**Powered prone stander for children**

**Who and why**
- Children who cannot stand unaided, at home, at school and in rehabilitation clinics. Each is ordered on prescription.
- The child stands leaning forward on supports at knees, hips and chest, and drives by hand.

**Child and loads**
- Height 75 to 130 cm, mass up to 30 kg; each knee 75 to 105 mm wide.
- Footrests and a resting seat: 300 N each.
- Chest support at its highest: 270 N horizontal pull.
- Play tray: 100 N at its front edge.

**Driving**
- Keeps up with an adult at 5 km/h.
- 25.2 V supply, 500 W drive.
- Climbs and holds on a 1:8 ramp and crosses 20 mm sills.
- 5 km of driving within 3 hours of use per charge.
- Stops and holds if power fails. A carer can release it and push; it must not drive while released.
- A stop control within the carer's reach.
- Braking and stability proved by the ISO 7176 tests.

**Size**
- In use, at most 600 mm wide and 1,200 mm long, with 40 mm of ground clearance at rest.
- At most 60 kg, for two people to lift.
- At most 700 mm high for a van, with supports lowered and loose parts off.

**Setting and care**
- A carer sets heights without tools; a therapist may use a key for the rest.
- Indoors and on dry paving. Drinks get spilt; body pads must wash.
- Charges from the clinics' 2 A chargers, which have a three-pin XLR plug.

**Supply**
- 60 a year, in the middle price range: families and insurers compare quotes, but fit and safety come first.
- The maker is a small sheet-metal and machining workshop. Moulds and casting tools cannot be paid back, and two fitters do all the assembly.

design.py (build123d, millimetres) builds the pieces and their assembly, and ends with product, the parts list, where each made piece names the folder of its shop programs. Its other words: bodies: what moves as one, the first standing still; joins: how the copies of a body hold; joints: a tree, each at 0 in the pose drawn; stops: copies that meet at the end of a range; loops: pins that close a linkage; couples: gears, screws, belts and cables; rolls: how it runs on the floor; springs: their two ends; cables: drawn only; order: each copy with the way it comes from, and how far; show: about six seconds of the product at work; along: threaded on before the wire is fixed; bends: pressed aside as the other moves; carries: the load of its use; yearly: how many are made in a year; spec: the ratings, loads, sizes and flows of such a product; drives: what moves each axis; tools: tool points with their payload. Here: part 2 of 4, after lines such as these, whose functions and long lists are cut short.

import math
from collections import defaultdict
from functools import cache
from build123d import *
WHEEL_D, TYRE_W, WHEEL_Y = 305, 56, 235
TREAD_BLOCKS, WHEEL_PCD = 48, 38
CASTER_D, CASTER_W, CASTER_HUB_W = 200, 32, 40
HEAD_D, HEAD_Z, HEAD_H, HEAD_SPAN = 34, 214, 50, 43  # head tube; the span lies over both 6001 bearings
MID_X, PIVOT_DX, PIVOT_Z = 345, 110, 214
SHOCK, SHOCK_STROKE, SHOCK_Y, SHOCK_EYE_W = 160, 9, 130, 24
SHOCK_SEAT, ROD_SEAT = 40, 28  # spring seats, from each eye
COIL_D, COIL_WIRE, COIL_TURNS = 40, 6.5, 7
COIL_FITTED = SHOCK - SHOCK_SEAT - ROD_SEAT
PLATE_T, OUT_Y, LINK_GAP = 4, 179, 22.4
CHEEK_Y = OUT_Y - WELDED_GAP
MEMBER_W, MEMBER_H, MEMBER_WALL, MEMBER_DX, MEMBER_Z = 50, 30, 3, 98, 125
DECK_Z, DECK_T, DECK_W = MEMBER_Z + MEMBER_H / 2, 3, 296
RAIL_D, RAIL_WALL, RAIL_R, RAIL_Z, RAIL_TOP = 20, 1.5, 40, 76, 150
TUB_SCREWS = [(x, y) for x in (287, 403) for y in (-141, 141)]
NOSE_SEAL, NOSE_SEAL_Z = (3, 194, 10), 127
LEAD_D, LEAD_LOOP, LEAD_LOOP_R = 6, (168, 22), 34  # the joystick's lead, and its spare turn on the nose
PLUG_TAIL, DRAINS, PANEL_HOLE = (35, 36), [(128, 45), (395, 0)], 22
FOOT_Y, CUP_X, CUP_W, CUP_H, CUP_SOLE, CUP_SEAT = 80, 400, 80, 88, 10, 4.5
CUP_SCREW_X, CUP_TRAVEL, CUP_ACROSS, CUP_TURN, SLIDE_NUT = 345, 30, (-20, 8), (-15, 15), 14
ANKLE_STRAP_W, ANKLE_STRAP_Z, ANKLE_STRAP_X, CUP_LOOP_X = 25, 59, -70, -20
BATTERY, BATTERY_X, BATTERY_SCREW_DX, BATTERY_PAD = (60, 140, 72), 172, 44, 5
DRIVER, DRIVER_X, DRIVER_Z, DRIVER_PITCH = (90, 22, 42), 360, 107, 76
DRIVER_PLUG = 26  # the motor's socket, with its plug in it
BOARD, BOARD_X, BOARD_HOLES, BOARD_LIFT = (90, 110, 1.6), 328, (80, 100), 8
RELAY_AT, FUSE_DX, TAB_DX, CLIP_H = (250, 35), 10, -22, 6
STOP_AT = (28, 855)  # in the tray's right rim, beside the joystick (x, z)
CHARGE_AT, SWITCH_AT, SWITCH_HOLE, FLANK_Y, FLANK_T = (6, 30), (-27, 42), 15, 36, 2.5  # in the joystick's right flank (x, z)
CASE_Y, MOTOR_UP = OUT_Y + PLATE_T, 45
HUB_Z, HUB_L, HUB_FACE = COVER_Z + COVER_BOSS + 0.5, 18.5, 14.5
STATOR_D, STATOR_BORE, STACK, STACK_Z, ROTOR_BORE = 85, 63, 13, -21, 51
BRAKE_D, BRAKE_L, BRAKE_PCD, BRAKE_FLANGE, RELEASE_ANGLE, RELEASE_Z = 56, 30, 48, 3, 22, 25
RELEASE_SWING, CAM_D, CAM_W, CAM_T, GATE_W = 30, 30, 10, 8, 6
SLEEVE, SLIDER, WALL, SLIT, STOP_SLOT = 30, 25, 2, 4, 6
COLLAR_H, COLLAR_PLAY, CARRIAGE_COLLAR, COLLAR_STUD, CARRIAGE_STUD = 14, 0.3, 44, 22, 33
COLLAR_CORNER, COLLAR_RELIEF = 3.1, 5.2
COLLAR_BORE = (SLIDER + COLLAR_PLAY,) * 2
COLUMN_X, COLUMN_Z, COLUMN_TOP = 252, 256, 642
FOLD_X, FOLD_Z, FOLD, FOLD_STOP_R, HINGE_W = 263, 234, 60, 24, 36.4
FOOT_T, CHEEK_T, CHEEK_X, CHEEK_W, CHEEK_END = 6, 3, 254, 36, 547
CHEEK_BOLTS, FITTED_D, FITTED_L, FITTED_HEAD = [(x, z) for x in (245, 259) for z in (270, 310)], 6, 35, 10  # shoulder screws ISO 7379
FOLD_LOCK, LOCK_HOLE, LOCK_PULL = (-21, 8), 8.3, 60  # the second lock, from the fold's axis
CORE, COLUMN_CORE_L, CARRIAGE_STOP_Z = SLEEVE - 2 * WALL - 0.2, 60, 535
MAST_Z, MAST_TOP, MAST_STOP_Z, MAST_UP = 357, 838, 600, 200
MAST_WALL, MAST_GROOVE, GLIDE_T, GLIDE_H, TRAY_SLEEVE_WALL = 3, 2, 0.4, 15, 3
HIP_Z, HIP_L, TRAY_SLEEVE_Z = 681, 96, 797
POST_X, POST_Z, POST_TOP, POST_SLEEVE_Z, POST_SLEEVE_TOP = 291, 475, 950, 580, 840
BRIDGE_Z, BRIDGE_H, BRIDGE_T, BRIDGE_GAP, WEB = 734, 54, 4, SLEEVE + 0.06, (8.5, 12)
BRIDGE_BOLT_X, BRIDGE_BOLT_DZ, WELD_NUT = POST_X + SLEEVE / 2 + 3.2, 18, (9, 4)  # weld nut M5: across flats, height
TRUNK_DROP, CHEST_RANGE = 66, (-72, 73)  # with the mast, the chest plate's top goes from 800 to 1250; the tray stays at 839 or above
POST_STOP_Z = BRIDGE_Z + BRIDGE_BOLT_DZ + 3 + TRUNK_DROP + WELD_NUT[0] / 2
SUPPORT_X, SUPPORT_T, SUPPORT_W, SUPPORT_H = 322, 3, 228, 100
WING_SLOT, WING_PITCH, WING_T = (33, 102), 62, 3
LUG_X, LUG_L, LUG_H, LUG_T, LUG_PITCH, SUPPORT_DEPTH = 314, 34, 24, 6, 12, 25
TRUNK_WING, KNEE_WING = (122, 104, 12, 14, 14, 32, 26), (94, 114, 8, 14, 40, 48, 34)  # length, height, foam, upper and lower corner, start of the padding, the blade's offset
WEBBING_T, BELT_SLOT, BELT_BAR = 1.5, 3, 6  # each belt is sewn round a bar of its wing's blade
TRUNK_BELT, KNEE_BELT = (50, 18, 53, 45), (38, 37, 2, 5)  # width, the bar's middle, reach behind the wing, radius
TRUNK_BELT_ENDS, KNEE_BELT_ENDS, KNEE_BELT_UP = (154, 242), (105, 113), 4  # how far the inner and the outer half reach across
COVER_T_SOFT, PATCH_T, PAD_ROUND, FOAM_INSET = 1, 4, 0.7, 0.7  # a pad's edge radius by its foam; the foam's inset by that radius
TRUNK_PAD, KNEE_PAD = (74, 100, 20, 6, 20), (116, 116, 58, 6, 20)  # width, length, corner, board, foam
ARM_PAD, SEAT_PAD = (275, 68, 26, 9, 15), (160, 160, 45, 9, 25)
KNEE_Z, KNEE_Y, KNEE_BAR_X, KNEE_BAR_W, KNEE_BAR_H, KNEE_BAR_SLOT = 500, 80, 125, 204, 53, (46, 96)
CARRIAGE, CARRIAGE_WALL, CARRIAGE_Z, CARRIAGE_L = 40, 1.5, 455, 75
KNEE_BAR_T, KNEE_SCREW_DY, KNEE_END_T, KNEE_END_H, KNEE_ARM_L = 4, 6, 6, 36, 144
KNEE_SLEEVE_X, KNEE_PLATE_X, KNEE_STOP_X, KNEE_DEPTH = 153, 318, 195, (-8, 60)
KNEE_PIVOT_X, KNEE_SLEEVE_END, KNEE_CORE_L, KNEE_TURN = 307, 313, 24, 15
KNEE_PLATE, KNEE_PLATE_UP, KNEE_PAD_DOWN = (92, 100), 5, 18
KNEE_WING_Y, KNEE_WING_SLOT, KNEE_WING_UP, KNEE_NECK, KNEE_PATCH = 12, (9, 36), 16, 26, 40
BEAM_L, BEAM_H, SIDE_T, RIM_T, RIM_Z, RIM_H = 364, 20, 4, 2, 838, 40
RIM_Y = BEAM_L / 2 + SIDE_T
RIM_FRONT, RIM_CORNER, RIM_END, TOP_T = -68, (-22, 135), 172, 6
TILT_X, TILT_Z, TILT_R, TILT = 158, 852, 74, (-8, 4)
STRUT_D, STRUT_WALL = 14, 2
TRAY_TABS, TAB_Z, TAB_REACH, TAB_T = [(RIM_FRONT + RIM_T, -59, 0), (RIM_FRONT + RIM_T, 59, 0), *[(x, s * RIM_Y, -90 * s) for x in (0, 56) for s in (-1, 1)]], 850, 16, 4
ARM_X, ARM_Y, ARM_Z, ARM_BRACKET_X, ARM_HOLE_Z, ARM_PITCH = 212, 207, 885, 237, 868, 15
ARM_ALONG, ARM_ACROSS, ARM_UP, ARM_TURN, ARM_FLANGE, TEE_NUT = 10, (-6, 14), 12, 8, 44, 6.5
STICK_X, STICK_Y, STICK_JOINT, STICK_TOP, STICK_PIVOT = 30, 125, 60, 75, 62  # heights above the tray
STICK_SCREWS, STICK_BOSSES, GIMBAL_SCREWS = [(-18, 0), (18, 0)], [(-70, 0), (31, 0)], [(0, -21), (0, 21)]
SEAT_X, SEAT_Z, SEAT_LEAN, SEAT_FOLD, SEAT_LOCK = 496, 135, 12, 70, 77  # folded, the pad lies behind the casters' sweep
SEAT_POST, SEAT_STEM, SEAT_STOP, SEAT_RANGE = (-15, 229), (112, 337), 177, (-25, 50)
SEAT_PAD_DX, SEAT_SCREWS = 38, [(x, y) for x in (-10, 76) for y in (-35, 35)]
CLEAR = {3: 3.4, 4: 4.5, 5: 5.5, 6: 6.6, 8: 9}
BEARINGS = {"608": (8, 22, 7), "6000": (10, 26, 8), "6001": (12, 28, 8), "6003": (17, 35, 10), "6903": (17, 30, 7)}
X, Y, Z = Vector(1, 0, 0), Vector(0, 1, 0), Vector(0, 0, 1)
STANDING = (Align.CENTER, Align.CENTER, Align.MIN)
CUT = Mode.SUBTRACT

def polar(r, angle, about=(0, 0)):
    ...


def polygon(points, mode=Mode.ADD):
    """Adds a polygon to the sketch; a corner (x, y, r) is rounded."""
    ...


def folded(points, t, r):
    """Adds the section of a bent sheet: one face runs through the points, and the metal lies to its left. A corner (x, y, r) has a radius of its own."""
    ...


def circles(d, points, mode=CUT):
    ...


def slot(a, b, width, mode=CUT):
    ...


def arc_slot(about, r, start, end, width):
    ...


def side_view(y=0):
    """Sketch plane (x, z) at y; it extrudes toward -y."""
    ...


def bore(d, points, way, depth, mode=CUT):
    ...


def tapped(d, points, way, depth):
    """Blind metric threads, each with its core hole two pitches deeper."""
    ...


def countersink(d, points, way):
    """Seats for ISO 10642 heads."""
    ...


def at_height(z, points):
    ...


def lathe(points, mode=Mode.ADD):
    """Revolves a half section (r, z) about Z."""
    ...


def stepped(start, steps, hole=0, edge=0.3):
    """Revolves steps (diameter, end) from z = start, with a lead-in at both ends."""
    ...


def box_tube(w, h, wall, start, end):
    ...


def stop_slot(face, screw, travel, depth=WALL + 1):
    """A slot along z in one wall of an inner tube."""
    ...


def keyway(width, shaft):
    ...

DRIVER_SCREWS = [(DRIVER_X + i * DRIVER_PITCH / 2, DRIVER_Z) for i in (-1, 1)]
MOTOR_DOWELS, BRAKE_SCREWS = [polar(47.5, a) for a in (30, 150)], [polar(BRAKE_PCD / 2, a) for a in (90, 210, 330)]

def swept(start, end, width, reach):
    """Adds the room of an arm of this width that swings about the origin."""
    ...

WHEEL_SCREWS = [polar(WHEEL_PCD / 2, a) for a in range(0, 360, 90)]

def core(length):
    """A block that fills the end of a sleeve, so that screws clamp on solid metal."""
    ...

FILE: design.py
def make_hip_web():
    """The post sleeve slides between this bar and the clamp's bolts."""
    with BuildPart() as web:
        Box(*WEB, BRIDGE_H, align=(Align.MIN, Align.CENTER, Align.CENTER))
    return web.part


def make_post_sleeve():
    with BuildPart() as sleeve:
        box_tube(SLEEVE, SLEEVE, WALL, POST_SLEEVE_Z + COLLAR_H, POST_SLEEVE_TOP)
        bore(CLEAR[5], [(0, 0, POST_STOP_Z)], X, SLEEVE)
    return sleeve.part


def make_chest_post():
    with BuildPart() as post:
        box_tube(SLIDER, SLIDER, WALL, POST_Z, POST_TOP)
        stop_slot(X, POST_STOP_Z, CHEST_RANGE)
    return post.part


def make_hip_lug():
    """Origin: its rear screw, on the tube's side."""
    with BuildPart() as lug:
        with BuildSketch():
            with Locations((6 - LUG_L / 2, 0)):
                RectangleRounded(LUG_L, LUG_H, 2)
            circles(5, [(0, 0), (-LUG_PITCH, 0)])
        extrude(amount=LUG_T)
    return lug.part


def make_chest_lug():
    return make_hip_lug()


def make_support_leg():
    """Slides on a lug's two screws, to set the depth of the hip or the chest plate."""
    back, end = SUPPORT_X - LUG_X, -LUG_PITCH - SUPPORT_DEPTH
    with BuildPart() as leg:
        with BuildSketch():
            polygon([(back, -LUG_H / 2), (back, LUG_H / 2), (end - 8, LUG_H / 2, 6), (end - 8, -LUG_H / 2, 6)])
            slot((-0.25, 0), (end + 0.25, 0), CLEAR[5])
        extrude(amount=SUPPORT_T)
    return leg.part


def wing_slots(inner, outer, width):
    for side in (-1, 1):
        for z in (-WING_PITCH / 2, WING_PITCH / 2):
            slot((side * (inner + 0.3), z), (side * (outer - 0.3), z), width)


def make_hip_plate():
    with BuildPart() as plate:
        with BuildSketch(Plane.YZ):
            RectangleRounded(SUPPORT_W, SUPPORT_H, 3)
            wing_slots(*WING_SLOT, CLEAR[6])
        extrude(amount=SUPPORT_T)
    return plate.part


def make_chest_plate():
    top = SUPPORT_H / 2 + 1
    with BuildPart() as plate:
        with BuildSketch(side_view(SUPPORT_W / 2)):
            folded([(SUPPORT_T, -SUPPORT_H / 2), (SUPPORT_T, top), (-15, top)], SUPPORT_T, SUPPORT_T)
        extrude(amount=SUPPORT_W)
        with BuildSketch(Plane.YZ):
            Rectangle(SUPPORT_W, 2 * SUPPORT_H)
            wing_slots(*WING_SLOT, CLEAR[6])
        extrude(amount=20, both=True, mode=Mode.INTERSECT)
    return plate.part


def wing_outline(size, start, grow=0):
    length, height, _, upper, lower, *_ = size
    half = height / 2 + grow
    polygon([(start, -half), (length + grow, -half, lower + grow), (length + grow, half, upper + grow), (start, half)])


def wing(size, strap, strap_z=0, up=0, neck=None):
    """An angle that slides on its plate. Origin: between its two screws. The belt's bar lies between two slots, or between a slot and the neck."""
    outer, (width, bar, *_) = size[6] + WING_T / 2, strap
    with BuildPart() as blade:
        with BuildSketch(Plane.XY.offset(up)):
            folded([(size[0], outer), (0, outer), (0, -9)], WING_T, WING_T)
        extrude(amount=size[1] / 2, both=True)
        with BuildSketch(side_view().shift_origin((0, 0, up))):
            wing_outline(size, 0)
            for side in (1,) if neck else (-1, 1):
                slot(*[(bar + side * (BELT_BAR + BELT_SLOT) / 2, strap_z - up + end * width / 2) for end in (-1, 1)], BELT_SLOT)
        extrude(amount=2 * outer, both=True, mode=Mode.INTERSECT)
        if neck:
            with Locations((0, outer - 8, neck)):
                Box(bar - BELT_BAR / 2, outer, size[1], align=(Align.MIN, Align.MIN, Align.MAX), mode=CUT)  # room for the round pad
            with BuildSketch(Plane.YZ):  # the pad's patch reaches the plate here
                with Locations((-KNEE_WING_SLOT[0], 0)):
                    RectangleRounded(KNEE_PATCH + 4, KNEE_PATCH + 4, 2)
            extrude(amount=WING_T, mode=CUT)
        bore(6, [(0, 0, z) for z in (-WING_PITCH / 2, WING_PITCH / 2)], X, WING_T)
    return blade.part


def wing_foam(size):
    with BuildPart() as foam:
        with BuildSketch(side_view(size[2] / 2)):
            wing_outline(size, size[5], -FOAM_INSET * PAD_ROUND * size[2])
        extrude(amount=size[2])
    return foam.part


def wing_cover(size):
    """A pocket of cloth, pulled over the padded blade."""
    half = WING_T / 2 + size[2]
    with BuildPart() as cover:
        for grow, mode in ((COVER_T_SOFT, Mode.ADD), (0, CUT)):
            with BuildPart(mode=mode) as block:
                with BuildSketch(side_view()):
                    wing_outline(size, size[5] - (not grow), grow)
                extrude(amount=half + grow, both=True)
                fillet(block.edges().filter_by(lambda e: abs(e.center().Y) > half - 0.01 and e.center().X > size[5] + 1), PAD_ROUND * size[2] + grow)
    return cover.part


def make_trunk_wing():
    return wing(TRUNK_WING, TRUNK_BELT)


def make_trunk_wing_foam():
    return wing_foam(TRUNK_WING)


def make_trunk_wing_cover():
    return wing_cover(TRUNK_WING)


@cache
def make_knee_wing_right():
    return wing(KNEE_WING, KNEE_BELT, KNEE_BELT_UP, KNEE_WING_UP, KNEE_NECK)


def make_knee_wing_left():
    with BuildPart() as other:
        add(make_knee_wing_right())
        mirror(about=Plane.XZ, mode=Mode.REPLACE)
    return other.part


def make_knee_wing_foam():
    return wing_foam(KNEE_WING)


def make_knee_wing_cover():
    return wing_cover(KNEE_WING)


def pad_outline(size, grow=0):
    width, length, corner = (size[0] + 2 * grow, size[1] + 2 * grow, size[2] + grow)
    return Circle(corner) if corner == width / 2 else RectangleRounded(width, length, corner)


def pad_board(size, holes=()):
    with BuildPart() as board:
        with BuildSketch():
            pad_outline(size)
            if holes:
                circles(TEE_NUT, holes)
        extrude(amount=size[3])
    return board.part


def pad_foam(size):
    with BuildPart() as foam:
        with BuildSketch():
            pad_outline(size, -round(FOAM_INSET * PAD_ROUND * size[4]))
        extrude(amount=size[4])
    return foam.part


def pad_cover(size):
    """Cloth stretched over the foam and the board's edge."""
    *_, board, foam = size
    with BuildPart() as cover:
        for grow, mode in ((COVER_T_SOFT, Mode.ADD), (0, CUT)):
            with BuildPart(mode=mode) as block:
                with BuildSketch():
                    pad_outline(size, grow)
                extrude(amount=board + foam + grow)
                fillet(block.edges().group_by(Axis.Z)[-1], PAD_ROUND * foam + grow)
    return cover.part


ARM_SCREWS = [(ARM_BRACKET_X - ARM_X + x, 0) for x in (-38, 38)]


def make_trunk_pad_board():
    return pad_board(TRUNK_PAD)


def make_trunk_pad_foam():
    return pad_foam(TRUNK_PAD)


def make_trunk_pad_cover():
    return pad_cover(TRUNK_PAD)


def make_knee_pad_board():
    return pad_board(KNEE_PAD)


def make_knee_pad_foam():
    return pad_foam(KNEE_PAD)


def make_knee_pad_cover():
    return pad_cover(KNEE_PAD)


def make_armrest_board():
    return pad_board(ARM_PAD, ARM_SCREWS)


def make_armrest_foam():
    return pad_foam(ARM_PAD)


def make_armrest_cover():
    return pad_cover(ARM_PAD)


def make_seat_board():
    return pad_board(SEAT_PAD, [(x - SEAT_PAD_DX, y) for x, y in SEAT_SCREWS])


def make_seat_foam():
    return pad_foam(SEAT_PAD)


def make_seat_cover():
    return pad_cover(SEAT_PAD)


# ---------------------------------------------------------------- knees
BOOM_L = CHEEK_X - CARRIAGE / 2 - KNEE_BAR_X - KNEE_BAR_T
KNEE_ARM_X = KNEE_BAR_X + KNEE_BAR_T + KNEE_END_T
KNEE_SCREWS = (KNEE_PIVOT_X, KNEE_PIVOT_X - LUG_PITCH)


def make_knee_carriage():
    with BuildPart() as sleeve:
        box_tube(CARRIAGE, CARRIAGE, CARRIAGE_WALL, COLLAR_H, CARRIAGE_L)
    return sleeve.part


def make_knee_boom():
    with BuildPart() as boom:
        box_tube(SLEEVE, SLEEVE, WALL, 0, BOOM_L)
        bore(5, [(0, 0, BOOM_L / 2)], -X, SLEEVE)  # vent
    return boom.part


def make_knee_bar():
    half = KNEE_BAR_H / 2
    with BuildPart() as bar:
        with BuildSketch(side_view(KNEE_BAR_W / 2)):
            folded([(20, half), (0, half), (0, -half), (20, -half)], KNEE_BAR_T, KNEE_BAR_T)
        extrude(amount=KNEE_BAR_W)
        with BuildSketch(Plane.YZ):
            for side in (-1, 1):
                slot((side * (KNEE_BAR_SLOT[0] + 0.25), 0), (side * (KNEE_BAR_SLOT[1] - 0.25), 0), CLEAR[5], Mode.ADD)
        extrude(amount=KNEE_BAR_T, mode=CUT)
    return bar.part


def make_knee_arm_end():
    with BuildPart() as end:
        with BuildSketch(Plane.YZ):
            RectangleRounded(SLIDER, KNEE_END_H, 3)
            circles(5, [(-KNEE_SCREW_DY, 0), (KNEE_SCREW_DY, 0)])
        extrude(amount=KNEE_END_T)
    return end.part


def make_knee_arm():
    with BuildPart() as arm:
        box_tube(SLIDER, SLIDER, WALL, 0, KNEE_ARM_L)
        stop_slot(-X, KNEE_STOP_X - KNEE_ARM_X, (-KNEE_DEPTH[1], -KNEE_DEPTH[0]))
    return arm.part


def make_knee_sleeve():
    with BuildPart() as sleeve:
        box_tube(SLEEVE, SLEEVE, WALL, COLLAR_H, KNEE_SLEEVE_END - KNEE_SLEEVE_X)
        bore(CLEAR[5], [(-SLEEVE, 0, x - KNEE_SLEEVE_X) for x in KNEE_SCREWS], X, 2 * SLEEVE)
        bore(CLEAR[5], [(0, 0, KNEE_STOP_X - KNEE_SLEEVE_X)], -X, SLEEVE)
    return sleeve.part


def make_knee_core():
    with BuildPart() as block:
        core(KNEE_CORE_L)
        for s in (-1, 1):
            tapped(5, [(0, s * CORE / 2, x - KNEE_SLEEVE_END + KNEE_CORE_L) for x in KNEE_SCREWS], Y * -s, 9)
    return block.part


def make_knee_leg():
    """Turns on one screw and is clamped by the other. Origin: the pivot."""
    back, spare = KNEE_PLATE_X - KNEE_PIVOT_X, math.degrees(0.25 / LUG_PITCH)
    with BuildPart() as leg:
        with BuildSketch():
            polygon([(back, -LUG_H / 2), (back, LUG_H / 2), (-LUG_PITCH - 9, LUG_H / 2, 6), (-LUG_PITCH - 9, -LUG_H / 2, 6)])
            circles(5.3, [(0, 0)])
            arc_slot((0, 0), LUG_PITCH, 180 - KNEE_TURN + spare, 180 + KNEE_TURN - spare, CLEAR[5])
        extrude(amount=SUPPORT_T)
    return leg.part


def make_knee_plate():
    with BuildPart() as plate:
        with BuildSketch(Plane.YZ):
            RectangleRounded(*KNEE_PLATE, 3)
            wing_slots(*KNEE_WING_SLOT, CLEAR[6])
        extrude(amount=SUPPORT_T)
    return plate.part


# ---------------------------------------------------------------- tray
TOP_Z = RIM_Z + RIM_H
ARM_BOLTS = [(ARM_BRACKET_X + k * ARM_PITCH, ARM_HOLE_Z) for k in (-1.5, 1.5)]  # the levers here keep clear of the pad's screws


def make_tray_sleeve():
    """Milled out to the collar's bore, so that the tray sits on the mast without rocking."""
    with BuildPart() as sleeve:
        box_tube(SLEEVE, SLEEVE, TRAY_SLEEVE_WALL, TRAY_SLEEVE_Z + COLLAR_H, MAST_TOP)
        with BuildSketch(Plane.XY.offset(MAST_TOP)):
            RectangleRounded(*COLLAR_BORE, COLLAR_CORNER)
        extrude(amount=TRAY_SLEEVE_Z - MAST_TOP, mode=CUT)
        bore(5, [(0, 0, MAST_TOP - 9)], -X, SLEEVE)  # it shows that the mast is home
    return sleeve.part


def make_tray_strut():
    """Carries the sheet's rear edge; it lies over the tilt's axis, so it does so at every angle."""
    with BuildPart() as strut:
        Cylinder(STRUT_D / 2, BEAM_L)
        Cylinder(STRUT_D / 2 - STRUT_WALL, BEAM_L, mode=CUT)
        bore(3, [(0, 0, BEAM_L / 2 - 20)], -Y, STRUT_D)  # vent
    return strut.part


def make_tray_beam():
    with BuildPart() as beam:
        box_tube(SLEEVE, BEAM_H, WALL, -BEAM_L / 2, BEAM_L / 2)
        bore(5, [(0, 0, 0)], -Y, BEAM_H)  # vent
    return beam.part


def make_tray_side():
    """Origin: the tilt's axis."""
    rear, low, tail, top = COLUMN_X + 20 - TILT_X, MAST_TOP - 4 - TILT_Z, ARM_BRACKET_X + 53 - TILT_X, TOP_Z - TILT_Z
    with BuildPart() as side:
        with BuildSketch(side_view(SIDE_T / 2)):
            polygon([(-TILT_R - 11, -10, 6), (10, low, 20), (rear, low, 5), (tail, 4, 5), (tail, top, 5), (22, top, 8), (-TILT_R - 11, 9, 6)])
            circles(CLEAR[5], [(0, 0), (-TILT_R, 0)])
            with Locations(*[(x - TILT_X, z - TILT_Z) for x, z in ARM_BOLTS]):
                Rectangle(2 * ARM_ALONG + SLIDE_NUT, 8.3, mode=CUT)
        extrude(amount=SIDE_T)
    return side.part


def make_tray_rim():
    outer, (corner_x, corner_y) = RIM_Y + RIM_T, RIM_CORNER
    with BuildPart() as rim:
        with BuildSketch(Plane.XY.offset(RIM_Z)):
            folded([(RIM_END, outer), (corner_x, outer), (RIM_FRONT, corner_y), (RIM_FRONT, -corner_y), (corner_x, -outer), (RIM_END, -outer)], RIM_T, 4)
        extrude(amount=RIM_H)
        for x, y, turn in TRAY_TABS:
            bore(CLEAR[4], [(x, y, TAB_Z)], polar(-1, turn), RIM_T)
        bore(PANEL_HOLE, [(STOP_AT[0], RIM_Y, STOP_AT[1])], Y, RIM_T)
        with BuildSketch(side_view()):
            with Locations((RIM_FRONT, RIM_Z)):
                Rectangle(RIM_END - RIM_FRONT, RIM_H, align=Align.MIN)
            circles(5.3, [(TILT_X, TILT_Z)])
            spare = math.degrees(0.25 / TILT_R)
            arc_slot((TILT_X, TILT_Z), TILT_R, 180 + TILT[0] + spare, 180 + TILT[1] - spare, CLEAR[5])
        extrude(amount=outer, both=True, mode=Mode.INTERSECT)
    return rim.part


def make_tray_tab():
    """Origin: its screw, on the rim's inner face."""
    top = TOP_Z - TOP_T - TAB_Z
    with BuildPart() as tab:
        with BuildSketch(side_view(10)):
            folded([(TAB_REACH + 9, top), (0, top), (0, -9)], TAB_T, TAB_T)
        extrude(amount=20)
        bore(4, [(0, 0, 0)], X, TAB_T)
        bore(4, [(TAB_REACH, 0, top)], -Z, TAB_T)
    return tab.part


TOP_SCREWS = [polar(TAB_REACH, turn, (x, y)) for x, y, turn in TRAY_TABS]


def make_tray_top():
    half, (corner_x, corner_y) = RIM_Y - 1, RIM_CORNER
    right = [(RIM_FRONT + 3, corner_y - 1, 6), (corner_x + 2, half, 6), (60, half, 3), (60, half - 6, 2), (RIM_END - 2, half - 6, 10)]
    with BuildPart() as top:
        with BuildSketch():
            polygon(right + [(x, -y, r) for x, y, r in right[::-1]])
            circles(CLEAR[4], TOP_SCREWS + [(STICK_X + x, STICK_Y + y) for x, y in STICK_SCREWS])
            circles(14, [(STICK_X, STICK_Y)])
        extrude(amount=TOP_T)
    return top.part


def make_armrest_bracket():
    """Origin: the middle of its row of holes, on the tray's side plate."""
    top = ARM_Z - ARM_HOLE_Z
    with BuildPart() as bracket:
        with BuildSketch(Plane.YZ):
            folded([(ARM_FLANGE, top), (0, top), (0, -28)], 3, 3)
        extrude(amount=54, both=True)
        with BuildSketch(side_view()):
            polygon([(-54, top), (-54, -14, 8), (0, -28, 120), (54, -14, 8), (54, top)])
            circles(CLEAR[6], [(k * ARM_PITCH, 0) for k in (-3, 0, 3)])
            for x, _ in ARM_BOLTS:
                slot((x - ARM_BRACKET_X, -0.3), (x - ARM_BRACKET_X, 0.3 - ARM_UP), CLEAR[6])
        extrude(amount=-ARM_FLANGE, mode=Mode.INTERSECT)
        with BuildSketch(Plane.XY.offset(top)):
            for x, _ in ARM_SCREWS:
                slot(*[(x + ARM_X - ARM_BRACKET_X, ARM_Y - RIM_Y + end - math.copysign(0.5, end)) for end in ARM_ACROSS], 6, Mode.ADD)
        extrude(amount=-3, mode=CUT)
    return bracket.part


# Joystick housing, section by section: height, nose, tail, width, and its slope up toward the nose
STICK_BOWL = [(0, -28, 30, 36, 0), (13, -32, 34, 48, 0), (28, -44, 40, 60, 2), (42, -74, 44, 68, 5), (55, -109, 44, 72, 7)]
STICK_LID = [STICK_BOWL[-1], (66, -109, 42, 69, 3), (STICK_TOP, -101, 35, 56, 0)]


def stick_body(rows, wall=0, mode=Mode.ADD):
    sections = []
    for z, nose, tail, width, slope in rows:
        with BuildSketch(Plane.XY.offset(z).rotated((0, slope, 0))) as plan:
            with Locations(((nose + wall + tail) / 2, 0)):
                RectangleRounded(tail - nose - 3 * wall, width - 2 * wall, 0.42 * (width - 2 * wall))
        sections.append(plan.sketch)
    loft(sections, mode=mode)


def make_joystick_bowl():
    ports = [(CHARGE_AT, PANEL_HOLE, 31), (SWITCH_AT, SWITCH_HOLE, 19)]  # place, hole, and the room behind it
    with BuildPart() as bowl:
        stick_body(STICK_BOWL)
        for (x, z), _, room in ports:
            bore(room + 4, [(x, FLANK_Y, z)], -Y, FLANK_Y - 8, Mode.ADD)
        with BuildPart(mode=CUT):
            stick_body(STICK_BOWL[1:], 3)
            bore(9, at_height(STICK_JOINT, STICK_BOSSES), -Z, STICK_JOINT, CUT)
        bore(9, at_height(STICK_JOINT, STICK_BOSSES[1:]), -Z, 15, Mode.ADD)
        for (x, z), hole, room in ports:
            bore(hole, [(x, FLANK_Y, z)], -Y, FLANK_T)
            bore(room, [(x, FLANK_Y - FLANK_T, z)], -Y, FLANK_Y - FLANK_T - 10)
        bore(CLEAR[3], at_height(STICK_JOINT, STICK_BOSSES), -Z, 5)
        bore(6.5, at_height(STICK_JOINT - 5, STICK_BOSSES), -Z, STICK_JOINT)
        bore(3.2, at_height(0, STICK_SCREWS), Z, 12)
        bore(12, [(0, 0, 0)], Z, 14)
    return bowl.part


def make_joystick_lid():
    with BuildPart() as lid:
        stick_body(STICK_LID)
        stick_body([STICK_LID[0], (STICK_TOP - 3, -102, 40, 65, 0)], 3, CUT)
        bore(8, at_height(STICK_JOINT, STICK_BOSSES), Z, 12.5, Mode.ADD)
        bore(2.3, at_height(STICK_JOINT, STICK_BOSSES), Z, 10)
        bore(24, [(0, 0, STICK_TOP)], -Z, 4)
        bore(CLEAR[3], at_height(STICK_TOP, GIMBAL_SCREWS), -Z, 4)
        countersink(3, at_height(STICK_TOP, GIMBAL_SCREWS), -Z)
        bore(6, [(-50, 0, STICK_TOP)], -Z, 4)  # the keypad's tail
    return lid.part


# ---------------------------------------------------------------- seat
def make_seat_post():
    with BuildPart() as post:
        box_tube(SLEEVE, SLEEVE, WALL, SEAT_POST[0], SEAT_POST[1] - COLLAR_H)
        bore(12, [(0, -SLEEVE, 0)], Y, 2 * SLEEVE)
        bore(LOCK_HOLE, [(0, -SLEEVE, SEAT_LOCK)], Y, 2 * SLEEVE)
        bore(CLEAR[5], [(0, 0, SEAT_STOP)], Y, SLEEVE)
    return post.part


def make_seat_stem():
    with BuildPart() as stem:
        box_tube(SLIDER, SLIDER, WALL, SEAT_STEM[0], SEAT_STEM[1] + 10)
        split(bisect_by=Plane((0, 0, SEAT_STEM[1]), z_dir=(-math.sin(math.radians(SEAT_LEAN)), 0, math.cos(math.radians(SEAT_LEAN)))), keep=Keep.BOTTOM)
        stop_slot(Y, SEAT_STOP, SEAT_RANGE)
    return stem.part


def make_seat_plate():
    with BuildPart() as plate:
        with BuildSketch():
            with Locations((33, 0)):
                RectangleRounded(110, 94, 12)
            circles(CLEAR[5], SEAT_SCREWS)
        extrude(amount=SUPPORT_T)
    return plate.part


# ---------------------------------------------------------------- bought units
def make_drive_tyre():
    r, half = WHEEL_D / 2, TYRE_W / 2
    with BuildPart() as tyre:
        lathe([(104, -17), (106, -17), (106, -21), (116, -half, 14), (138, -half, 18), (r, -13, 18), (r, 13, 18), (138, half, 18), (116, half, 14), (106, 21), (106, 17), (104, 17)])
        for z, depth in ((-18, 7.5), (-9, 3), (0, 3), (9, 3), (18, 7.5)):
            lathe([(r - depth, z - 0.9), (r + 1, z - 0.9), (r + 1, z + 0.9), (r - depth, z + 0.9)], CUT)
        for ring, side in ((ring, side) for ring in (122, 129) for side in (-1, 1)):  # beads on the side walls
            lathe([(ring - 1.5, side * (half - 0.5)), (ring - 0.5, side * (half + 0.6)), (ring + 0.5, side * (half + 0.6)), (ring + 1.5, side * (half - 0.5))])
        sipes = []
        for row, shift in (([(r - 2.5, 0), (r - 2.5, 9), (r + 2, 9), (r + 2, 0)], 0.75), ([(r - 2.5, 9), (r - 4.5, 15), (r - 13, half - 3), (r - 13, half + 2), (r + 2, half + 2), (r + 2, 9)], 0.25)):
            with BuildSketch(Plane.XZ, mode=Mode.PRIVATE) as section:
                polygon(row)
            sipe = extrude(section.sketch, 1.4, both=True, mode=Mode.PRIVATE).solid()
            sipes += [(sipe, shift), (sipe.mirror(Plane.XY), 1 - shift)]
        add([sipe.rotate(Axis.Z, (k + shift) * 360 / TREAD_BLOCKS) for sipe, shift in sipes for k in range(TREAD_BLOCKS)], mode=CUT)
    return tyre.part


RIM_BACK = CASE_Y + HUB_Z + HUB_FACE - WHEEL_Y


def make_drive_rim():
    face = RIM_BACK + 11
    with BuildPart() as rim:
        lathe([(0, RIM_BACK), (30, RIM_BACK), (36, 6), (92, 4), (92, -20), (106, -20), (106, -17), (104, -17), (104, 17), (106, 17), (106, 20), (98, 20), (96, 18), (40, face, 120), (0, face)])
        for a in (75, 195, 315):
            for z, grow in ((3, 0), (face + 1, 5)):
                with BuildSketch(Plane.XY.offset(z).rotated((0, 0, a))):
                    polygon([(25 - 1.4 * grow, 0, 20 + grow), (85 + grow, -60 - 2.4 * grow, 19 + grow), (85 + grow, 60 + 2.4 * grow, 19 + grow)])
            loft(mode=CUT)
        bore(24, [(0, 0, RIM_BACK)], Z, 9.5)
        bore(CLEAR[6], at_height(RIM_BACK, WHEEL_SCREWS), Z, 12)
        bore(11.5, at_height(RIM_BACK + 8, WHEEL_SCREWS), Z, 4)
    return rim.part


def make_caster_tyre():
    r, half = CASTER_D / 2, CASTER_W / 2
    with BuildPart() as tyre:
        lathe([(76, -half + 3), (82, -half, 6), (r, -half, 14), (r, half, 14), (82, half, 6), (76, half - 3)])
    return tyre.part


def make_caster_rim():
    half = CASTER_HUB_W / 2
    with BuildPart() as rim:
        lathe([(76, -13), (76, 13), (71, 13), (65, 5), (65, -5), (71, -13)])
        with BuildSketch():
            for a in range(54, 360, 72):
                polygon([polar(12, a - 40), polar(67, a - 4), polar(67, a + 4), polar(12, a + 40)])
        extrude(amount=5, both=True)
        Cylinder(16, CASTER_HUB_W)
        bore(17, [(0, 0, -half)], Z, CASTER_HUB_W)
        bore(BEARINGS["608"][1] - 0.08, [(0, 0, -half), (0, 0, half - 7)], Z, 7)
    return rim.part


def shock_eye():
    bore(20, [(0, -SHOCK_EYE_W / 2, 0)], Y, SHOCK_EYE_W, Mode.ADD)
    bore(12, [(0, -SHOCK_EYE_W, 0)], Y, 2 * SHOCK_EYE_W)


PISTON_TOP = 88


def make_damper_body():
    with BuildPart() as body:
        stepped(7, [(17, 14), (25, SHOCK_SEAT - 12), (36, SHOCK_SEAT - 7), (30, SHOCK_SEAT - 5), (42, SHOCK_SEAT), (25, PISTON_TOP + 6)], edge=1)
        with Locations((0, 0, SHOCK_SEAT - 2.5)):
            with PolarLocations(21, 8):
                Box(3, 4, 5, mode=CUT)  # notches of the preload ring
        shock_eye()
        bore(18, [(0, 0, PISTON_TOP)], -Z, 8 + SHOCK_STROKE)
        bore(8.1, [(0, 0, PISTON_TOP)], Z, 6)
    return body.part


def make_damper_rod():
    piston = SHOCK - PISTON_TOP
    with BuildPart() as rod:
        stepped(7, [(17, ROD_SEAT - 8), (28, ROD_SEAT - 4), (COIL_D, ROD_SEAT), (25, ROD_SEAT + 5), (8, piston), (17.9, piston + 8)])
        shock_eye()
    return rod.part


def make_shock_spring():
    r, rise = (COIL_D - COIL_WIRE) / 2, COIL_FITTED - COIL_WIRE
    with BuildPart() as spring:
        with BuildLine():
            path = Helix(rise / COIL_TURNS, rise, r, (0, 0, COIL_WIRE / 2))
        with BuildSketch(path ^ 0):
            Circle(COIL_WIRE / 2)
        sweep(path=path, is_frenet=True)
    return spring.part


def make_stator():
    with BuildPart() as stack:
        lathe([(STATOR_BORE / 2, 0), (STATOR_D / 2, 0), (STATOR_D / 2, STACK), (STATOR_BORE / 2, STACK)])
        with PolarLocations(STATOR_BORE / 2, 18):
            Box(2.4, 1.2, STACK, align=STANDING, mode=CUT)
    return stack.part


def make_winding():
    inner, outer = STATOR_BORE / 2 + 1.3, STATOR_D / 2 - 2.2
    with BuildPart() as coils:
        lathe([(inner, 0), (outer, 0), (outer, 5.5, 1.6), (inner, 5.5, 1.6)])
        with Locations((0, 0, 1.5)):
            with PolarLocations((inner + outer) / 2, 18):
                Box(10, 1, 5, align=STANDING, mode=CUT)
    return coils.part


def make_hall_board():
    with BuildPart() as board:
        with BuildSketch():
            polygon([polar(39, a) for a in range(45, 136, 15)] + [polar(30, a) for a in range(135, 44, -15)])
        extrude(amount=-1.2)
        with PolarLocations(31.3, 3, 66, 72):
            Box(1.4, 3, 3, align=STANDING)
    return board.part


def make_magnet_ring():
    outer = STATOR_BORE / 2 - 0.6
    with BuildPart() as ring:
        lathe([(ROTOR_BORE / 2, -2), (outer, -2), (outer, STACK + 2), (ROTOR_BORE / 2, STACK + 2)])
        with PolarLocations(outer, 20):
            Box(5, 0.5, 3 * STACK, mode=CUT)
    return ring.part


def make_brake_body():
    """Flange, spacer sleeves, sprung armature and coil; z runs away from the motor."""
    with BuildPart() as body:
        stepped(0, [(BRAKE_D, BRAKE_FLANGE)], 15)
        stepped(BRAKE_FLANGE + 5.3, [(BRAKE_D - 1, BRAKE_FLANGE + 8), (BRAKE_D, BRAKE_L)], 15, 0.5)
        bore(5.5, at_height(1, BRAKE_SCREWS), Z, 9, Mode.ADD)
        bore(3.2, at_height(0, BRAKE_SCREWS), Z, BRAKE_L)
        with BuildSketch(Plane.XY.offset(RELEASE_Z)):  # the release cam's room, open to the left and to the right
            Circle(CAM_D / 2 + 0.1)
            for start in (RELEASE_ANGLE, 180 - RELEASE_ANGLE - RELEASE_SWING):
                swept(start, start + RELEASE_SWING, CAM_W, BRAKE_D)
        extrude(amount=CAM_T / 2 + 0.05, both=True, mode=CUT)
    return body.part


def make_brake_cam():
    """Turned up, it lifts the armature, drops into a detent and opens a switch in the coil's lead."""
    with BuildPart() as cam:  # its ramps, detent and switch lie inside the brake
        with BuildSketch():
            Circle(CAM_D / 2)
            Rectangle(BRAKE_D / 2, CAM_W, align=(Align.MIN, Align.CENTER))
            Circle(7.5, mode=CUT)
        extrude(amount=CAM_T / 2, both=True)
        bore(5, [(BRAKE_D / 2, 0, 0)], -X, 8)
    return cam.part


def make_brake_disc():
    with BuildPart() as disc:
        stepped(BRAKE_FLANGE + 0.15, [(37, BRAKE_FLANGE + 5.15), (14, BRAKE_FLANGE + 10)], 8.03)
        keyway(2, 8)
    return disc.part


def make_brake_lever():
    with BuildPart() as lever:
        bore(5, [(0, 0, BRAKE_D / 2 - 7)], Z, 21, Mode.ADD)
        stepped(BRAKE_D / 2 + 13, [(9, BRAKE_D / 2 + 18), (12, BRAKE_D / 2 + 46)], edge=1.5)
    return lever.part

def make_shaft_seal():
    with BuildPart() as seal:
        lathe([(14.5, 0), (15, 0.7), (15, 6.3), (14.5, 7), (13.2, 7), (13.2, 2), (10.6, 2), (10.6, 6.6), (10.1, 6.6), (8.5, 5), (9.9, 2), (10, 0)])
    return seal.part


def make_bush():
    with BuildPart() as bush:
        lathe([(6, -8), (6.6, -8), (7, -7.2), (7, 0), (10, 0), (10, 1), (6.3, 1), (6, 0.7)])
    return bush.part


def make_cam_lever():
    """Quick-release: the stud points to -z, and the closed lever curves back beside it."""
    with BuildPart() as lever:
        stepped(-40, [(6, 0), (13, 5)])
        bore(12, [(0, -5, 10.5)], Y, 10, Mode.ADD)
        with BuildSketch(side_view(4.5)):
            polygon([(0, 16), (12, 16, 8), (19, -8, 30), (15, -34, 2), (11, -34, 1.5), (14, -8, 25), (9, 9, 4), (0, 9)])
        extrude(amount=9)
    return lever.part


def make_clamping_lever():
    """Its arm can be lifted and turned on the stud. The stud points to -z, and the arm to +x."""
    with BuildPart() as lever:
        shank(6, 12)
        stepped(0, [(13, 21)], edge=0.5)
        with BuildSketch(side_view(4)):
            polygon([(0, 10), (12, 12), (45, 22, 3), (45, 29, 3), (10, 20), (0, 20)])
        extrude(amount=8)
    return lever.part


def make_cam_nut():
    with BuildPart() as nut:
        stepped(0, [(13, 9)], 6, 0.6)
    return nut.part


def make_lock_pin():
    with BuildPart() as pin:
        stepped(-HINGE_W - 8, [(8, 0), (12, 5), (8, 10), (20, 18)], edge=1)
    return pin.part


def finned_plug(outside, inside, depth, top):
    """A thin cup with two fins, which bend back in the bore."""
    r = inside / 2
    fins = [p for z in (-depth + 0.5, -depth / 2) for p in ((r - 0.6, z), (r + 0.2, z + 0.5), (r - 0.6, z + 0.8))]
    with BuildPart() as plug:
        lathe([(r - 1.6, -depth), (r - 0.6, -depth), *fins, (r - 0.6, 0), (outside / 2, 0), (outside / 2, top, top - 1), (0, top), (0, top - 1.4), (r - 1.6, top - 1.4)])
    return plug.part


def make_rail_plug():
    return finned_plug(RAIL_D, RAIL_D - 2 * RAIL_WALL, 8, 2.5)


def make_head_cap():
    return finned_plug(HEAD_D, 28, 5, 3)


def make_post_plug():
    inside = SLIDER - 2 * WALL
    with BuildPart() as plug:
        with BuildSketch():
            RectangleRounded(SLIDER, SLIDER, 3)
        extrude(amount=1.5)
        for z, depth, size in ((0, 10, inside - 1.2), (-4, 0.6, inside + 0.4), (-8, 0.6, inside + 0.4)):
            with BuildSketch(Plane.XY.offset(z)):
                RectangleRounded(size, size, 1.5)
                Rectangle(inside - 3.4, inside - 3.4, mode=CUT)
            extrude(amount=-depth)
    return plug.part


def make_weld_nut():
    with BuildPart() as nut:
        hexagon(WELD_NUT[0], 0, WELD_NUT[1])
        bore(5, [(0, 0, 0)], Z, WELD_NUT[1])
    return nut.part


def make_tee_nut():
    with BuildPart() as nut:
        stepped(-8, [(TEE_NUT + 0.08, 0), (17, 1.2)], 5)
    return nut.part


def make_slide_nut():
    """Its tongue runs in a slot of the deck."""
    with BuildPart() as nut:
        Box(SLIDE_NUT + 2, SLIDE_NUT, 5, align=(Align.CENTER, Align.CENTER, Align.MAX))
        Box(8, SLIDE_NUT, DECK_T - 0.5, align=STANDING)
        bore(6, [(0, 0, -5)], Z, 10)
    return nut.part


def make_spring_pin():
    with BuildPart() as pin:
        stepped(-20, [(8.04, 20)], 5, 0.6)
    return pin.part


def make_cable_clip():
    """An adhesive mount with its tie; the cable runs along x."""
    with BuildPart() as clip:
        Box(19, 19, 1.5, align=STANDING)
        Box(4, 5, 3, align=STANDING)
        bore(LEAD_D + 2.6, [(-2, 0, CLIP_H)], X, 4, Mode.ADD)
        bore(LEAD_D + 0.2, [(-2, 0, CLIP_H)], X, 4)
    return clip.part


def make_clinch_stud():
    with BuildPart() as stud:
        stepped(-15, [(6, -WING_T + 0.5), (6.08, 0), (8.2, 0.7)])
    return stud.part


def make_cable_gland():
    with BuildPart() as gland:
        lathe([(0, -8), (6, -8), (6, 5.5), (8.3, 5.5), (8.3, 16), (6, 22), (0, 22)])
        hexagon(15, 0, 3.5)
        bore(6.5, [(0, 0, -8)], Z, 30)
    return gland.part


def make_gland_nut():
    with BuildPart() as nut:
        hexagon(18, 0, 5)
        bore(12, [(0, 0, 0)], Z, 5)
    return nut.part


def make_nose_seal():
    with BuildPart() as seal:
        Box(*NOSE_SEAL, align=(Align.MIN, Align.CENTER, Align.MIN))
    return seal.part


def make_mast_glide():
    """Tape round the mast's foot: it takes up the play in the column tube."""
    with BuildPart() as glide:
        with BuildSketch():
            RectangleRounded(SLIDER + 2 * GLIDE_T, SLIDER + 2 * GLIDE_T, 1.5 * MAST_WALL + GLIDE_T)
            RectangleRounded(SLIDER, SLIDER, 1.5 * MAST_WALL, mode=CUT)
        extrude(amount=GLIDE_H)
    return glide.part


def belt_half(size, strap, ends, outer):
    """One half of a hook-and-loop belt. Its eye is sewn round the blade's bar, and it lies over the padding. Origin: the wing's."""
    (width, bar, behind, radius), blade = strap, size[6] + WING_T / 2
    side, back = blade + size[2] + COVER_T_SOFT, size[0] + COVER_T_SOFT + behind + WEBBING_T * outer
    with BuildPart() as half:
        with BuildSketch():
            folded([(bar, blade), (size[5] - 3, side), (back, side, radius + WEBBING_T * outer), (back, side - ends[outer])], WEBBING_T, 5)
            with Locations((bar, size[6])):
                RectangleRounded(BELT_BAR + 2 * WEBBING_T, WING_T + 2 * WEBBING_T, WEBBING_T)
                Rectangle(BELT_BAR, WING_T, mode=CUT)
        extrude(amount=width / 2, both=True)
    return half.part


def make_trunk_strap():
    return belt_half(TRUNK_WING, TRUNK_BELT, TRUNK_BELT_ENDS, False)


def make_trunk_strap_flap():
    return belt_half(TRUNK_WING, TRUNK_BELT, TRUNK_BELT_ENDS, True)


def make_knee_strap():
    return belt_half(KNEE_WING, KNEE_BELT, KNEE_BELT_ENDS, False)


def make_knee_strap_flap():
    return belt_half(KNEE_WING, KNEE_BELT, KNEE_BELT_ENDS, True)


def make_ankle_strap():
    """It passes round the cup, and its ends lap over the instep."""
    r, front, lap = CUP_W / 2, ANKLE_STRAP_X - WEBBING_T - 0.1, CUP_W / 2 - 10
    with BuildPart() as strap:
        with BuildSketch():
            folded([(ANKLE_STRAP_X, -lap), (ANKLE_STRAP_X, r), (r, r, r - 0.2), (r, -r, r - 0.2), (front, -r), (front, lap)], WEBBING_T, 5)
        extrude(amount=ANKLE_STRAP_W / 2, both=True)
    return strap.part


def make_pad_patch():
    with BuildPart() as patch:
        Box(25, 80, PATCH_T, align=STANDING)
    return patch.part


def make_knee_patch():
    with BuildPart() as patch:
        Box(KNEE_PATCH, KNEE_PATCH, PATCH_T, align=STANDING)
    return patch.part


def make_battery():
    with BuildPart() as pack:
        Box(*BATTERY, align=STANDING)
        fillet(pack.edges().filter_by(Axis.Z), 8)
        with Locations((BATTERY[0] / 2 + 4, -42, 18)):
            Box(8, 26, 9)  # XT60 socket
    return pack.part


def make_motor_driver():
    """Origin: the middle of its cooling face; it stands toward -y."""
    with BuildPart() as driver:
        Box(*DRIVER, align=(Align.CENTER, Align.MAX, Align.CENTER))
        with Locations((-25, -DRIVER[1], 0), (20, -DRIVER[1], 0)):
            Box(22, 10, 12)  # keyed sockets: supply and signals
        with Locations((-DRIVER[0] / 2, -DRIVER[1] / 2, 0)):
            Box(12, 14, 36)
            Box(2 * DRIVER_PLUG, 12, 32)  # keyed socket and plug: motor
        bore(4, [(x - DRIVER_X, 0, 0) for x, _ in DRIVER_SCREWS], -Y, 9)
    return driver.part


def tabbed_block(width, length, height):
    with BuildPart() as block:
        Box(width, length, height, align=STANDING)
        fillet(block.edges().filter_by(Axis.Z), 2)
        with Locations((TAB_DX + 4, 0, 0)):
            Box(20, 14, 2, align=STANDING)
        bore(CLEAR[4], [(TAB_DX, 0, 0)], Z, 2)
    return block.part


def make_main_relay():
    return tabbed_block(28, 28, 30)


def make_fuse_holder():
    return tabbed_block(22, 36, 26)


def make_stop_button():
    with BuildPart() as button:
        stepped(-30, [(21.8, 0), (28, 4), (18, 12), (32, 22)], edge=2)
    return button.part


def make_charge_socket():
    with BuildPart() as socket:
        stepped(-22, [(21.8, 0), (28, 3)], edge=1)
        bore(16, [(0, 0, 3)], -Z, 14)
    return socket.part


def make_main_switch():
    """A round rocker; two sprung wings snap behind the panel."""
    r = SWITCH_HOLE / 2 - 0.15
    with BuildPart() as switch:
        lathe([(0, -12), (r, -12), (r, 0), (9, 0), (9, 1.8, 0.9), (0, 1.8)])
        with BuildSketch(Plane.XZ):
            for side in (-1, 1):
                polygon([(side * (r - 1), -FLANK_T), (side * (r + 0.6), -FLANK_T), (side * (r - 0.2), -11), (side * (r - 1), -11)])
        extrude(amount=2.5, both=True)
        with Locations(Location((0, 0, 1.5), (10, 0, 0))):
            Cylinder(6, 3)
        with Locations((0, -3.5, -15), (0, 3.5, -15)):
            Box(4.8, 0.8, 8)
    return switch.part


def make_motor_plug():
    """Panel socket with its angled plug; the lead leaves toward -x."""
    length, height = PLUG_TAIL
    with BuildPart() as plug:
        stepped(-14, [(21.8, 0), (28, 3), (18, 8), (24, 22), (19, height + 10)], edge=1)
        bore(14, [(0, 0, height)], -X, length, Mode.ADD)
    return plug.part


def make_panel_nut():
    with BuildPart() as nut:
        with BuildSketch():
            RegularPolygon(13.5, 8, major_radius=False)
            Circle(10.9, mode=CUT)
        extrude(amount=4)
    return nut.part


def make_gimbal():
    """Hall-effect joystick base. Origin: the stick's pivot."""
    top = STICK_TOP - 3 - STICK_PIVOT
    with BuildPart() as base:
        with Locations((0, 0, -16)):
            Box(28, 28, 16 + top, align=STANDING)
        with Locations((0, 0, top - 6)):
            Box(14, 49, 6, align=STANDING)
        Sphere(7.05, mode=CUT)
        add(Solid.make_cone(4, 9, top, Plane.XY), mode=CUT)
        bore(3, at_height(top, GIMBAL_SCREWS), -Z, 6)
    return base.part


def make_stick():
    with BuildPart() as stick:
        Sphere(7)
        lathe([(0, 0), (2.5, 0), (2.5, 36), (17, 36), (17, 37.5), (7, 46), (7.5, 66, 3), (0, 66)])
    return stick.part


def make_stick_boot():
    with BuildPart() as boot:
        lathe([(13, 0), (17, 0), (17, 2), (12, 6), (16, 10), (9, 14), (13, 18), (6, 22), (4, 22), (10.5, 18), (6.8, 14), (13.5, 10), (9.8, 6), (13, 2)])
    return boot.part


def make_keypad():
    with BuildPart() as keypad:
        with BuildSketch():
            RectangleRounded(56, 40, 12)
        extrude(amount=1)
        bore(11, [(x, y, 0) for x in (-2, 15) for y in (-10, 10)], Z, 2.2, Mode.ADD)  # drive, horn, slower, faster
        with Locations(*[(-16, y, 0) for y in range(-10, 11, 5)]):
            Box(6, 3, 1.6, align=STANDING)  # charge and speed lamps
    return keypad.part


def make_cable_plug():
    with BuildPart() as plug:
        lathe([(LEAD_D / 2 + 0.1, -42), (4.2, -42), (7, -18), (7.5, -1), (7, 0), (7.5, 1), (7, 18), (4.2, 42), (LEAD_D / 2 + 0.1, 42)])
    return plug.part


# ---------------------------------------------------------------- standard parts
HEX = {3: (5.5, 2, 2.4), 4: (7, 2.8, 5), 5: (8, 3.5, 6.2), 6: (10, 4, 7), 8: (13, 5.3, 9.2)}  # across flats, bolt head, locknut


def hexagon(across, start, height, mode=Mode.ADD):
    with BuildSketch(Plane.XY.offset(start)) as flats:
        RegularPolygon(across / 2, 6, major_radius=False)
    extrude(flats.sketch, height, mode=mode)


def shank(d, length):
    lathe([(0, 0), (d / 2, 0), (d / 2, 0.12 * d - length), (0.38 * d, -length), (0, -length)])


@cache
def make_hex_bolt(d, length):
    with BuildPart() as bolt:
        shank(d, length)
        hexagon(HEX[d][0], 0, HEX[d][1])
    return bolt.part


@cache
def make_button_screw(d, length):
    r, high = {3: 2.85, 4: 3.8, 5: 4.75, 6: 5.25, 8: 7}[d], 0.55 * d
    with BuildPart() as screw:
        shank(d, length)
        lathe([(0, 0), (r, 0), (r, 0.15 * high), (0.75 * r, 0.75 * high, d / 2), (0.42 * r, high), (0, high)])
        hexagon(0.6 * d, high, -0.6 * high, CUT)
    return screw.part


@cache
def make_cap_screw(d, length):
    with BuildPart() as screw:
        shank(d, length)
        Cylinder((1.5 * d + 1) / 2, d, align=STANDING)
        hexagon(0.78 * d, d, -0.55 * d, CUT)
    return screw.part


def make_fitted_screw():
    with BuildPart() as screw:
        stepped(-FITTED_L - 9.5, [(5, -FITTED_L), (FITTED_D - 0.02, 0), (FITTED_HEAD, 4.5)], edge=0.5)
        hexagon(3, 4.5, -2.5, CUT)
    return screw.part


@cache
def make_countersunk_screw(d, length):
    with BuildPart() as screw:
        lathe([(0, 0), (1.12 * d, 0), (d / 2, -0.62 * d), (d / 2, -length), (0, -length)])
        hexagon(0.62 * d, 0, -0.4 * d, CUT)
    return screw.part


@cache
def make_tapping_screw(d, length):
    with BuildPart() as screw:
        shank(d, length)
        lathe([(0, 0), (0.95 * d, 0), (0.95 * d, 0.75 * d, d / 2), (0, 0.75 * d)])
    return screw.part


@cache
def make_locknut(d):
    across, _, high = HEX[d]
    with BuildPart() as nut:
        hexagon(across, 0, 0.74 * high)
        Cylinder(0.46 * across, high, align=STANDING)
        bore(d, [(0, 0, 0)], Z, high)
    return nut.part


@cache
def make_washer(hole, d, t):
    with BuildPart() as washer:
        lathe([(hole / 2, 0), (d / 2, 0), (d / 2, t), (hole / 2, t)])
    return washer.part


@cache
def make_standoff():
    with BuildPart() as pillar:
        hexagon(5.5, 0, BOARD_LIFT)
        bore(3, [(0, 0, 0)], Z, BOARD_LIFT)
    return pillar.part


@cache
def make_dowel(d, length):
    with BuildPart() as pin:
        stepped(0, [(d, length)], edge=0.4)
    return pin.part


@cache
def make_key(width, length):
    with BuildPart() as key:
        with BuildSketch(Plane((0, 0, 0), x_dir=Z, z_dir=X)):
            SlotOverall(length, width)
        extrude(amount=width)
    return key.part


@cache
def make_bearing_ring(name, outer):
    hole, d, width = BEARINGS[name]
    race = hole + 0.32 * (d - hole)
    with BuildPart() as ring:
        stepped(0, [(d if outer else race, width)], race + 0.5 if outer else hole)
    return ring.part


# ---------------------------------------------------------------- where each copy stands, and in what order it goes on
PLACES, BODIES = defaultdict(list), defaultdict(list, chassis=[])
JOINS, JOINTS, STOPS, LOOPS, COUPLES, SPRINGS, DRIVES, WHEELS, CABLES, ORDER = ([] for _ in range(10))
SIDES = {"left": -1, "right": 1}


def copies(piece, shape):
    return [place * shape for place in PLACES[piece]]


def along(point, way, x=None):
    """A place whose z points this way."""
    return Plane(Vector(point), x_dir=x, z_dir=way).location


def listed(vector):
    return [round(v, 4) for v in Vector(vector)]


class Stage:
    """A sub-assembly: its pieces go on in the order in which they are put. Places and ways are given in its own frame."""

    def __init__(self, name, body, frame=Location(), steps=None):
        self.name, self.body, self.frame, self.steps = name, body, frame, [] if steps is None else steps

    def point(self, *p):
        return listed((self.frame * Pos(*p)).position)

    def way(self, way):
        return listed(Vector(self.point(*Vector(way))) - self.frame.position)

    def copy(self, piece, place, body=None):
        PLACES[piece].append(self.frame * place)
        name = f"{piece}-{len(PLACES[piece])}"
        BODIES[body or self.body].append(name)
        return name

    def step(self, copies, way, travel):
        self.steps.append({"put": list(copies), "from": self.way(way), "travel": travel} if any("put" in s for s in self.steps) else {"put": list(copies)})
        return copies

    def put(self, piece, place, way=None, travel=40, body=None, **joins):
        """One copy. It comes along its own z unless a way is given; weld=, press=, glue= name what it is joined to."""
        name = self.copy(piece, place, body)
        self.step([name], Plane(place).z_dir if way is None else way, travel)
        JOINS.extend([name, other, kind] for kind, others in joins.items() for other in ([others] if isinstance(others, str) else others))
        return name

    def thread_in(self, piece, place, through, body):
        """A strap, threaded through the slots or loops of another piece, wound round it and closed on itself."""
        name = self.copy(piece, place, body)
        self.steps.append({"put": [name], "in_place": "threaded"})
        JOINS.append([name, through, "tie"])
        return name

    def drive_in(self, piece, points, way, travel=None, body=None):
        """Screws, washers or nuts, all from one side. Screws without a locknut are bought with a nylon locking patch."""
        length = piece.rpartition("x")[2]
        return self.step([self.copy(piece, along(p, way), body) for p in points], way, travel or (float(length) + 3 if length.isdigit() else 14))

    def bearing(self, name, place, way, outer, inner, travel=30):
        """Both rings of a ball bearing; outer and inner are (body, the copy that is its seat or None)."""
        rings = [self.copy(f"Bearing {name} {ring}", place, seat[0]) for ring, seat in (("outer", outer), ("inner", inner))]
        JOINS.extend([ring, seat[1], "press"] for ring, seat in zip(rings, (outer, inner)) if seat[1])
        return self.step(rings, way, travel)

    def mount(self, other, way, travel):
        ORDER.append({"group": other.name, "steps": other.steps})
        self.step(["@" + other.name], way, travel)

    def reroute(self, *moves):
        """The last step takes several straight moves, given from its place outward."""
        self.steps[-1] = {"put": self.steps[-1]["put"], "path": [listed(move) for move in moves]}


def joint(name, kind, on, moves, at, axis, span=None, stops=(), **words):
    JOINTS.append({"name": name, "type": kind, "on": on, "moves": moves, "at": listed(at), "axis": listed(axis), **({"range": list(span)} if span else {}), **words})
    STOPS.extend({"joint": name, "at": end, "between": list(pair)} for end, pair in zip(span or (), stops) if pair)


def cable(d, *through, finish="black rubber"):
    CABLES.append({"d": d, "finish": finish, "through": [[body, listed(p), listed(Vector(way).normalized())] for body, p, way in through]})


def weld_collar(stage, sleeve, frame, face, z, end, piece="Clamp collar", stud=COLLAR_STUD):
    """A collar on the upper (1) or lower (-1) end of a sleeve, reaching to z. Gives its name, and its middle with z along the stud."""
    low = z - COLLAR_H * (end > 0)
    name = stage.put(piece, frame * along(Z * low, Z, face), Plane(frame).z_dir * end, 20, weld=sleeve)
    return name, frame * along(face * stud + Z * (low + COLLAR_H / 2), Z.cross(face), face)


def fit_lever(stage, clamp, swing=0, flip=False):
    name, middle = clamp[0], clamp[1] * Rot(180 * flip, 0, 0)
    stage.put("Cam lever", middle * Pos(0, 0, SLEEVE / 2) * Rot(0, 0, swing), travel=45)
    stage.put("Cam nut", middle * Pos(0, 0, -SLEEVE / 2) * Rot(180, 0, 0), travel=12)
    return name


def weld_stop_nut(stage, sleeve, point, way, corner=None, length=10):
    """The nut of a sleeve's stop screw; gives the words with which that screw is driven in."""
    stage.put("Weld nut", along(point, way, corner), travel=10, weld=sleeve)
    return f"Button screw M5x{length}", [Vector(point) + way * WELD_NUT[1]], way


def fit_hinge_pin(stage, x, z, body):
    pin = stage.put("Hinge pin", along((x, -HINGE_W / 2, z), Y), -Y, body=body)
    stage.drive_in("Large washer M6", [(x, HINGE_W / 2, z)], Y, body=body)
    stage.drive_in("Button screw M6x12", [(x, HINGE_W / 2 + 1.6, z)], Y, body=body)
    return pin


def fit_lock_pin(robot, name, x, z, stop):
    pin = robot.put("Lock pin", along((x, HINGE_W / 2, z), Y), travel=50, body=name)
    joint(name, "slide", "chassis", name, (x, HINGE_W / 2, z), Y, (0, LOCK_PULL), [(pin, stop)], comes_out=True)
    return pin


def upholstery(name, piece, size, body, frame, nuts=()):
    pad = Stage(name, body, frame)
    board = pad.put(f"{piece} board", Location())
    for x, y in nuts:
        pad.put("Tee nut", Pos(x, y, size[3]), travel=12, press=board)
    foam = pad.put(f"{piece} foam", Pos(0, 0, size[3]), glue=board)
    pad.put(f"{piece} cover", Location(), travel=50, glue=[board, foam])  # the cloth covers come off for washing
    return pad, board


def padded_wing(name, piece, kind, size, frame, side=1, up=0):
    stage, blade_y = Stage(name, name, frame), side * size[6]
    blade = stage.put(piece, Location())
    studs = [stage.put("Clinch stud", along((WING_T, 0, i * WING_PITCH / 2), X), travel=18, press=blade) for i in (-1, 1)]
    foams = [stage.put(f"{kind} foam", Pos(0, blade_y + s * (WING_T + size[2]) / 2, up), Y * s, glue=blade) for s in (-1, 1)]
    stage.put(f"{kind} cover", Pos(0, blade_y, up), X, size[0], glue=foams)  # the cover pulls off for washing, from under the belt
    return stage, blade, studs[0]


def fit_belt(stage, piece, wings):
    """The right wing has the half with the loops, and the left one the flap with the hooks. wings: body, blade and place of each."""
    for name, s in ((piece, 1), (f"{piece} flap", -1)):
        body, blade, place = wings[s]
        stage.thread_in(name, place * Rot(90 - 90 * s, 0, 0), blade, body)


def build_frame(robot):
    """MIG-welded in a jig, with gauge blocks between the cheeks."""
    frame = Stage("frame", "chassis")
    members = [frame.put("Cross member", along((MID_X + i * MEMBER_DX, 0, MEMBER_Z), -Y, X), Z) for i in (-1, 1)]
    deck = frame.put("Deck", Pos(MID_X, 0, DECK_Z), weld=members)
    frame.put("Gutter", Pos(CUP_SCREW_X, 0, DECK_Z), -Z, weld=deck)
    for x, y in TUB_SCREWS:
        frame.put("Weld nut", Pos(x, y, DECK_Z + DECK_T), travel=10, weld=deck)
    feet = [frame.put("Foot plate", Pos(FOLD_X, s * (SLEEVE / 2 - 0.2 - FOOT_T / 2), FOLD_Z), weld=members[0]) for s in (-1, 1)]
    brackets = [frame.put("Seat bracket", Pos(SEAT_X, s * (HINGE_W - CHEEK_T) / 2, SEAT_Z), X, weld=members[1]) for s in (-1, 1)]
    for s in (-1, 1):
        frame.put("Inner cheek", Pos(MID_X, s * (CHEEK_Y - PLATE_T / 2), 0), weld=members)
        frame.put("Outer cheek", Pos(MID_X, s * (OUT_Y + PLATE_T / 2), 0), Y * s, weld=members)
    robot.mount(frame, Z, 0)
    return deck, feet, brackets


def mesh_angle(angle, teeth, centre, other_teeth, other_centre):
    """How far a gear is turned, so that it meshes with one that stands at this angle."""
    way = math.degrees(math.atan2(other_centre[1] - centre[1], other_centre[0] - centre[0]))
    return way + 180 + 180 / other_teeth + (way - angle) * teeth / other_teeth
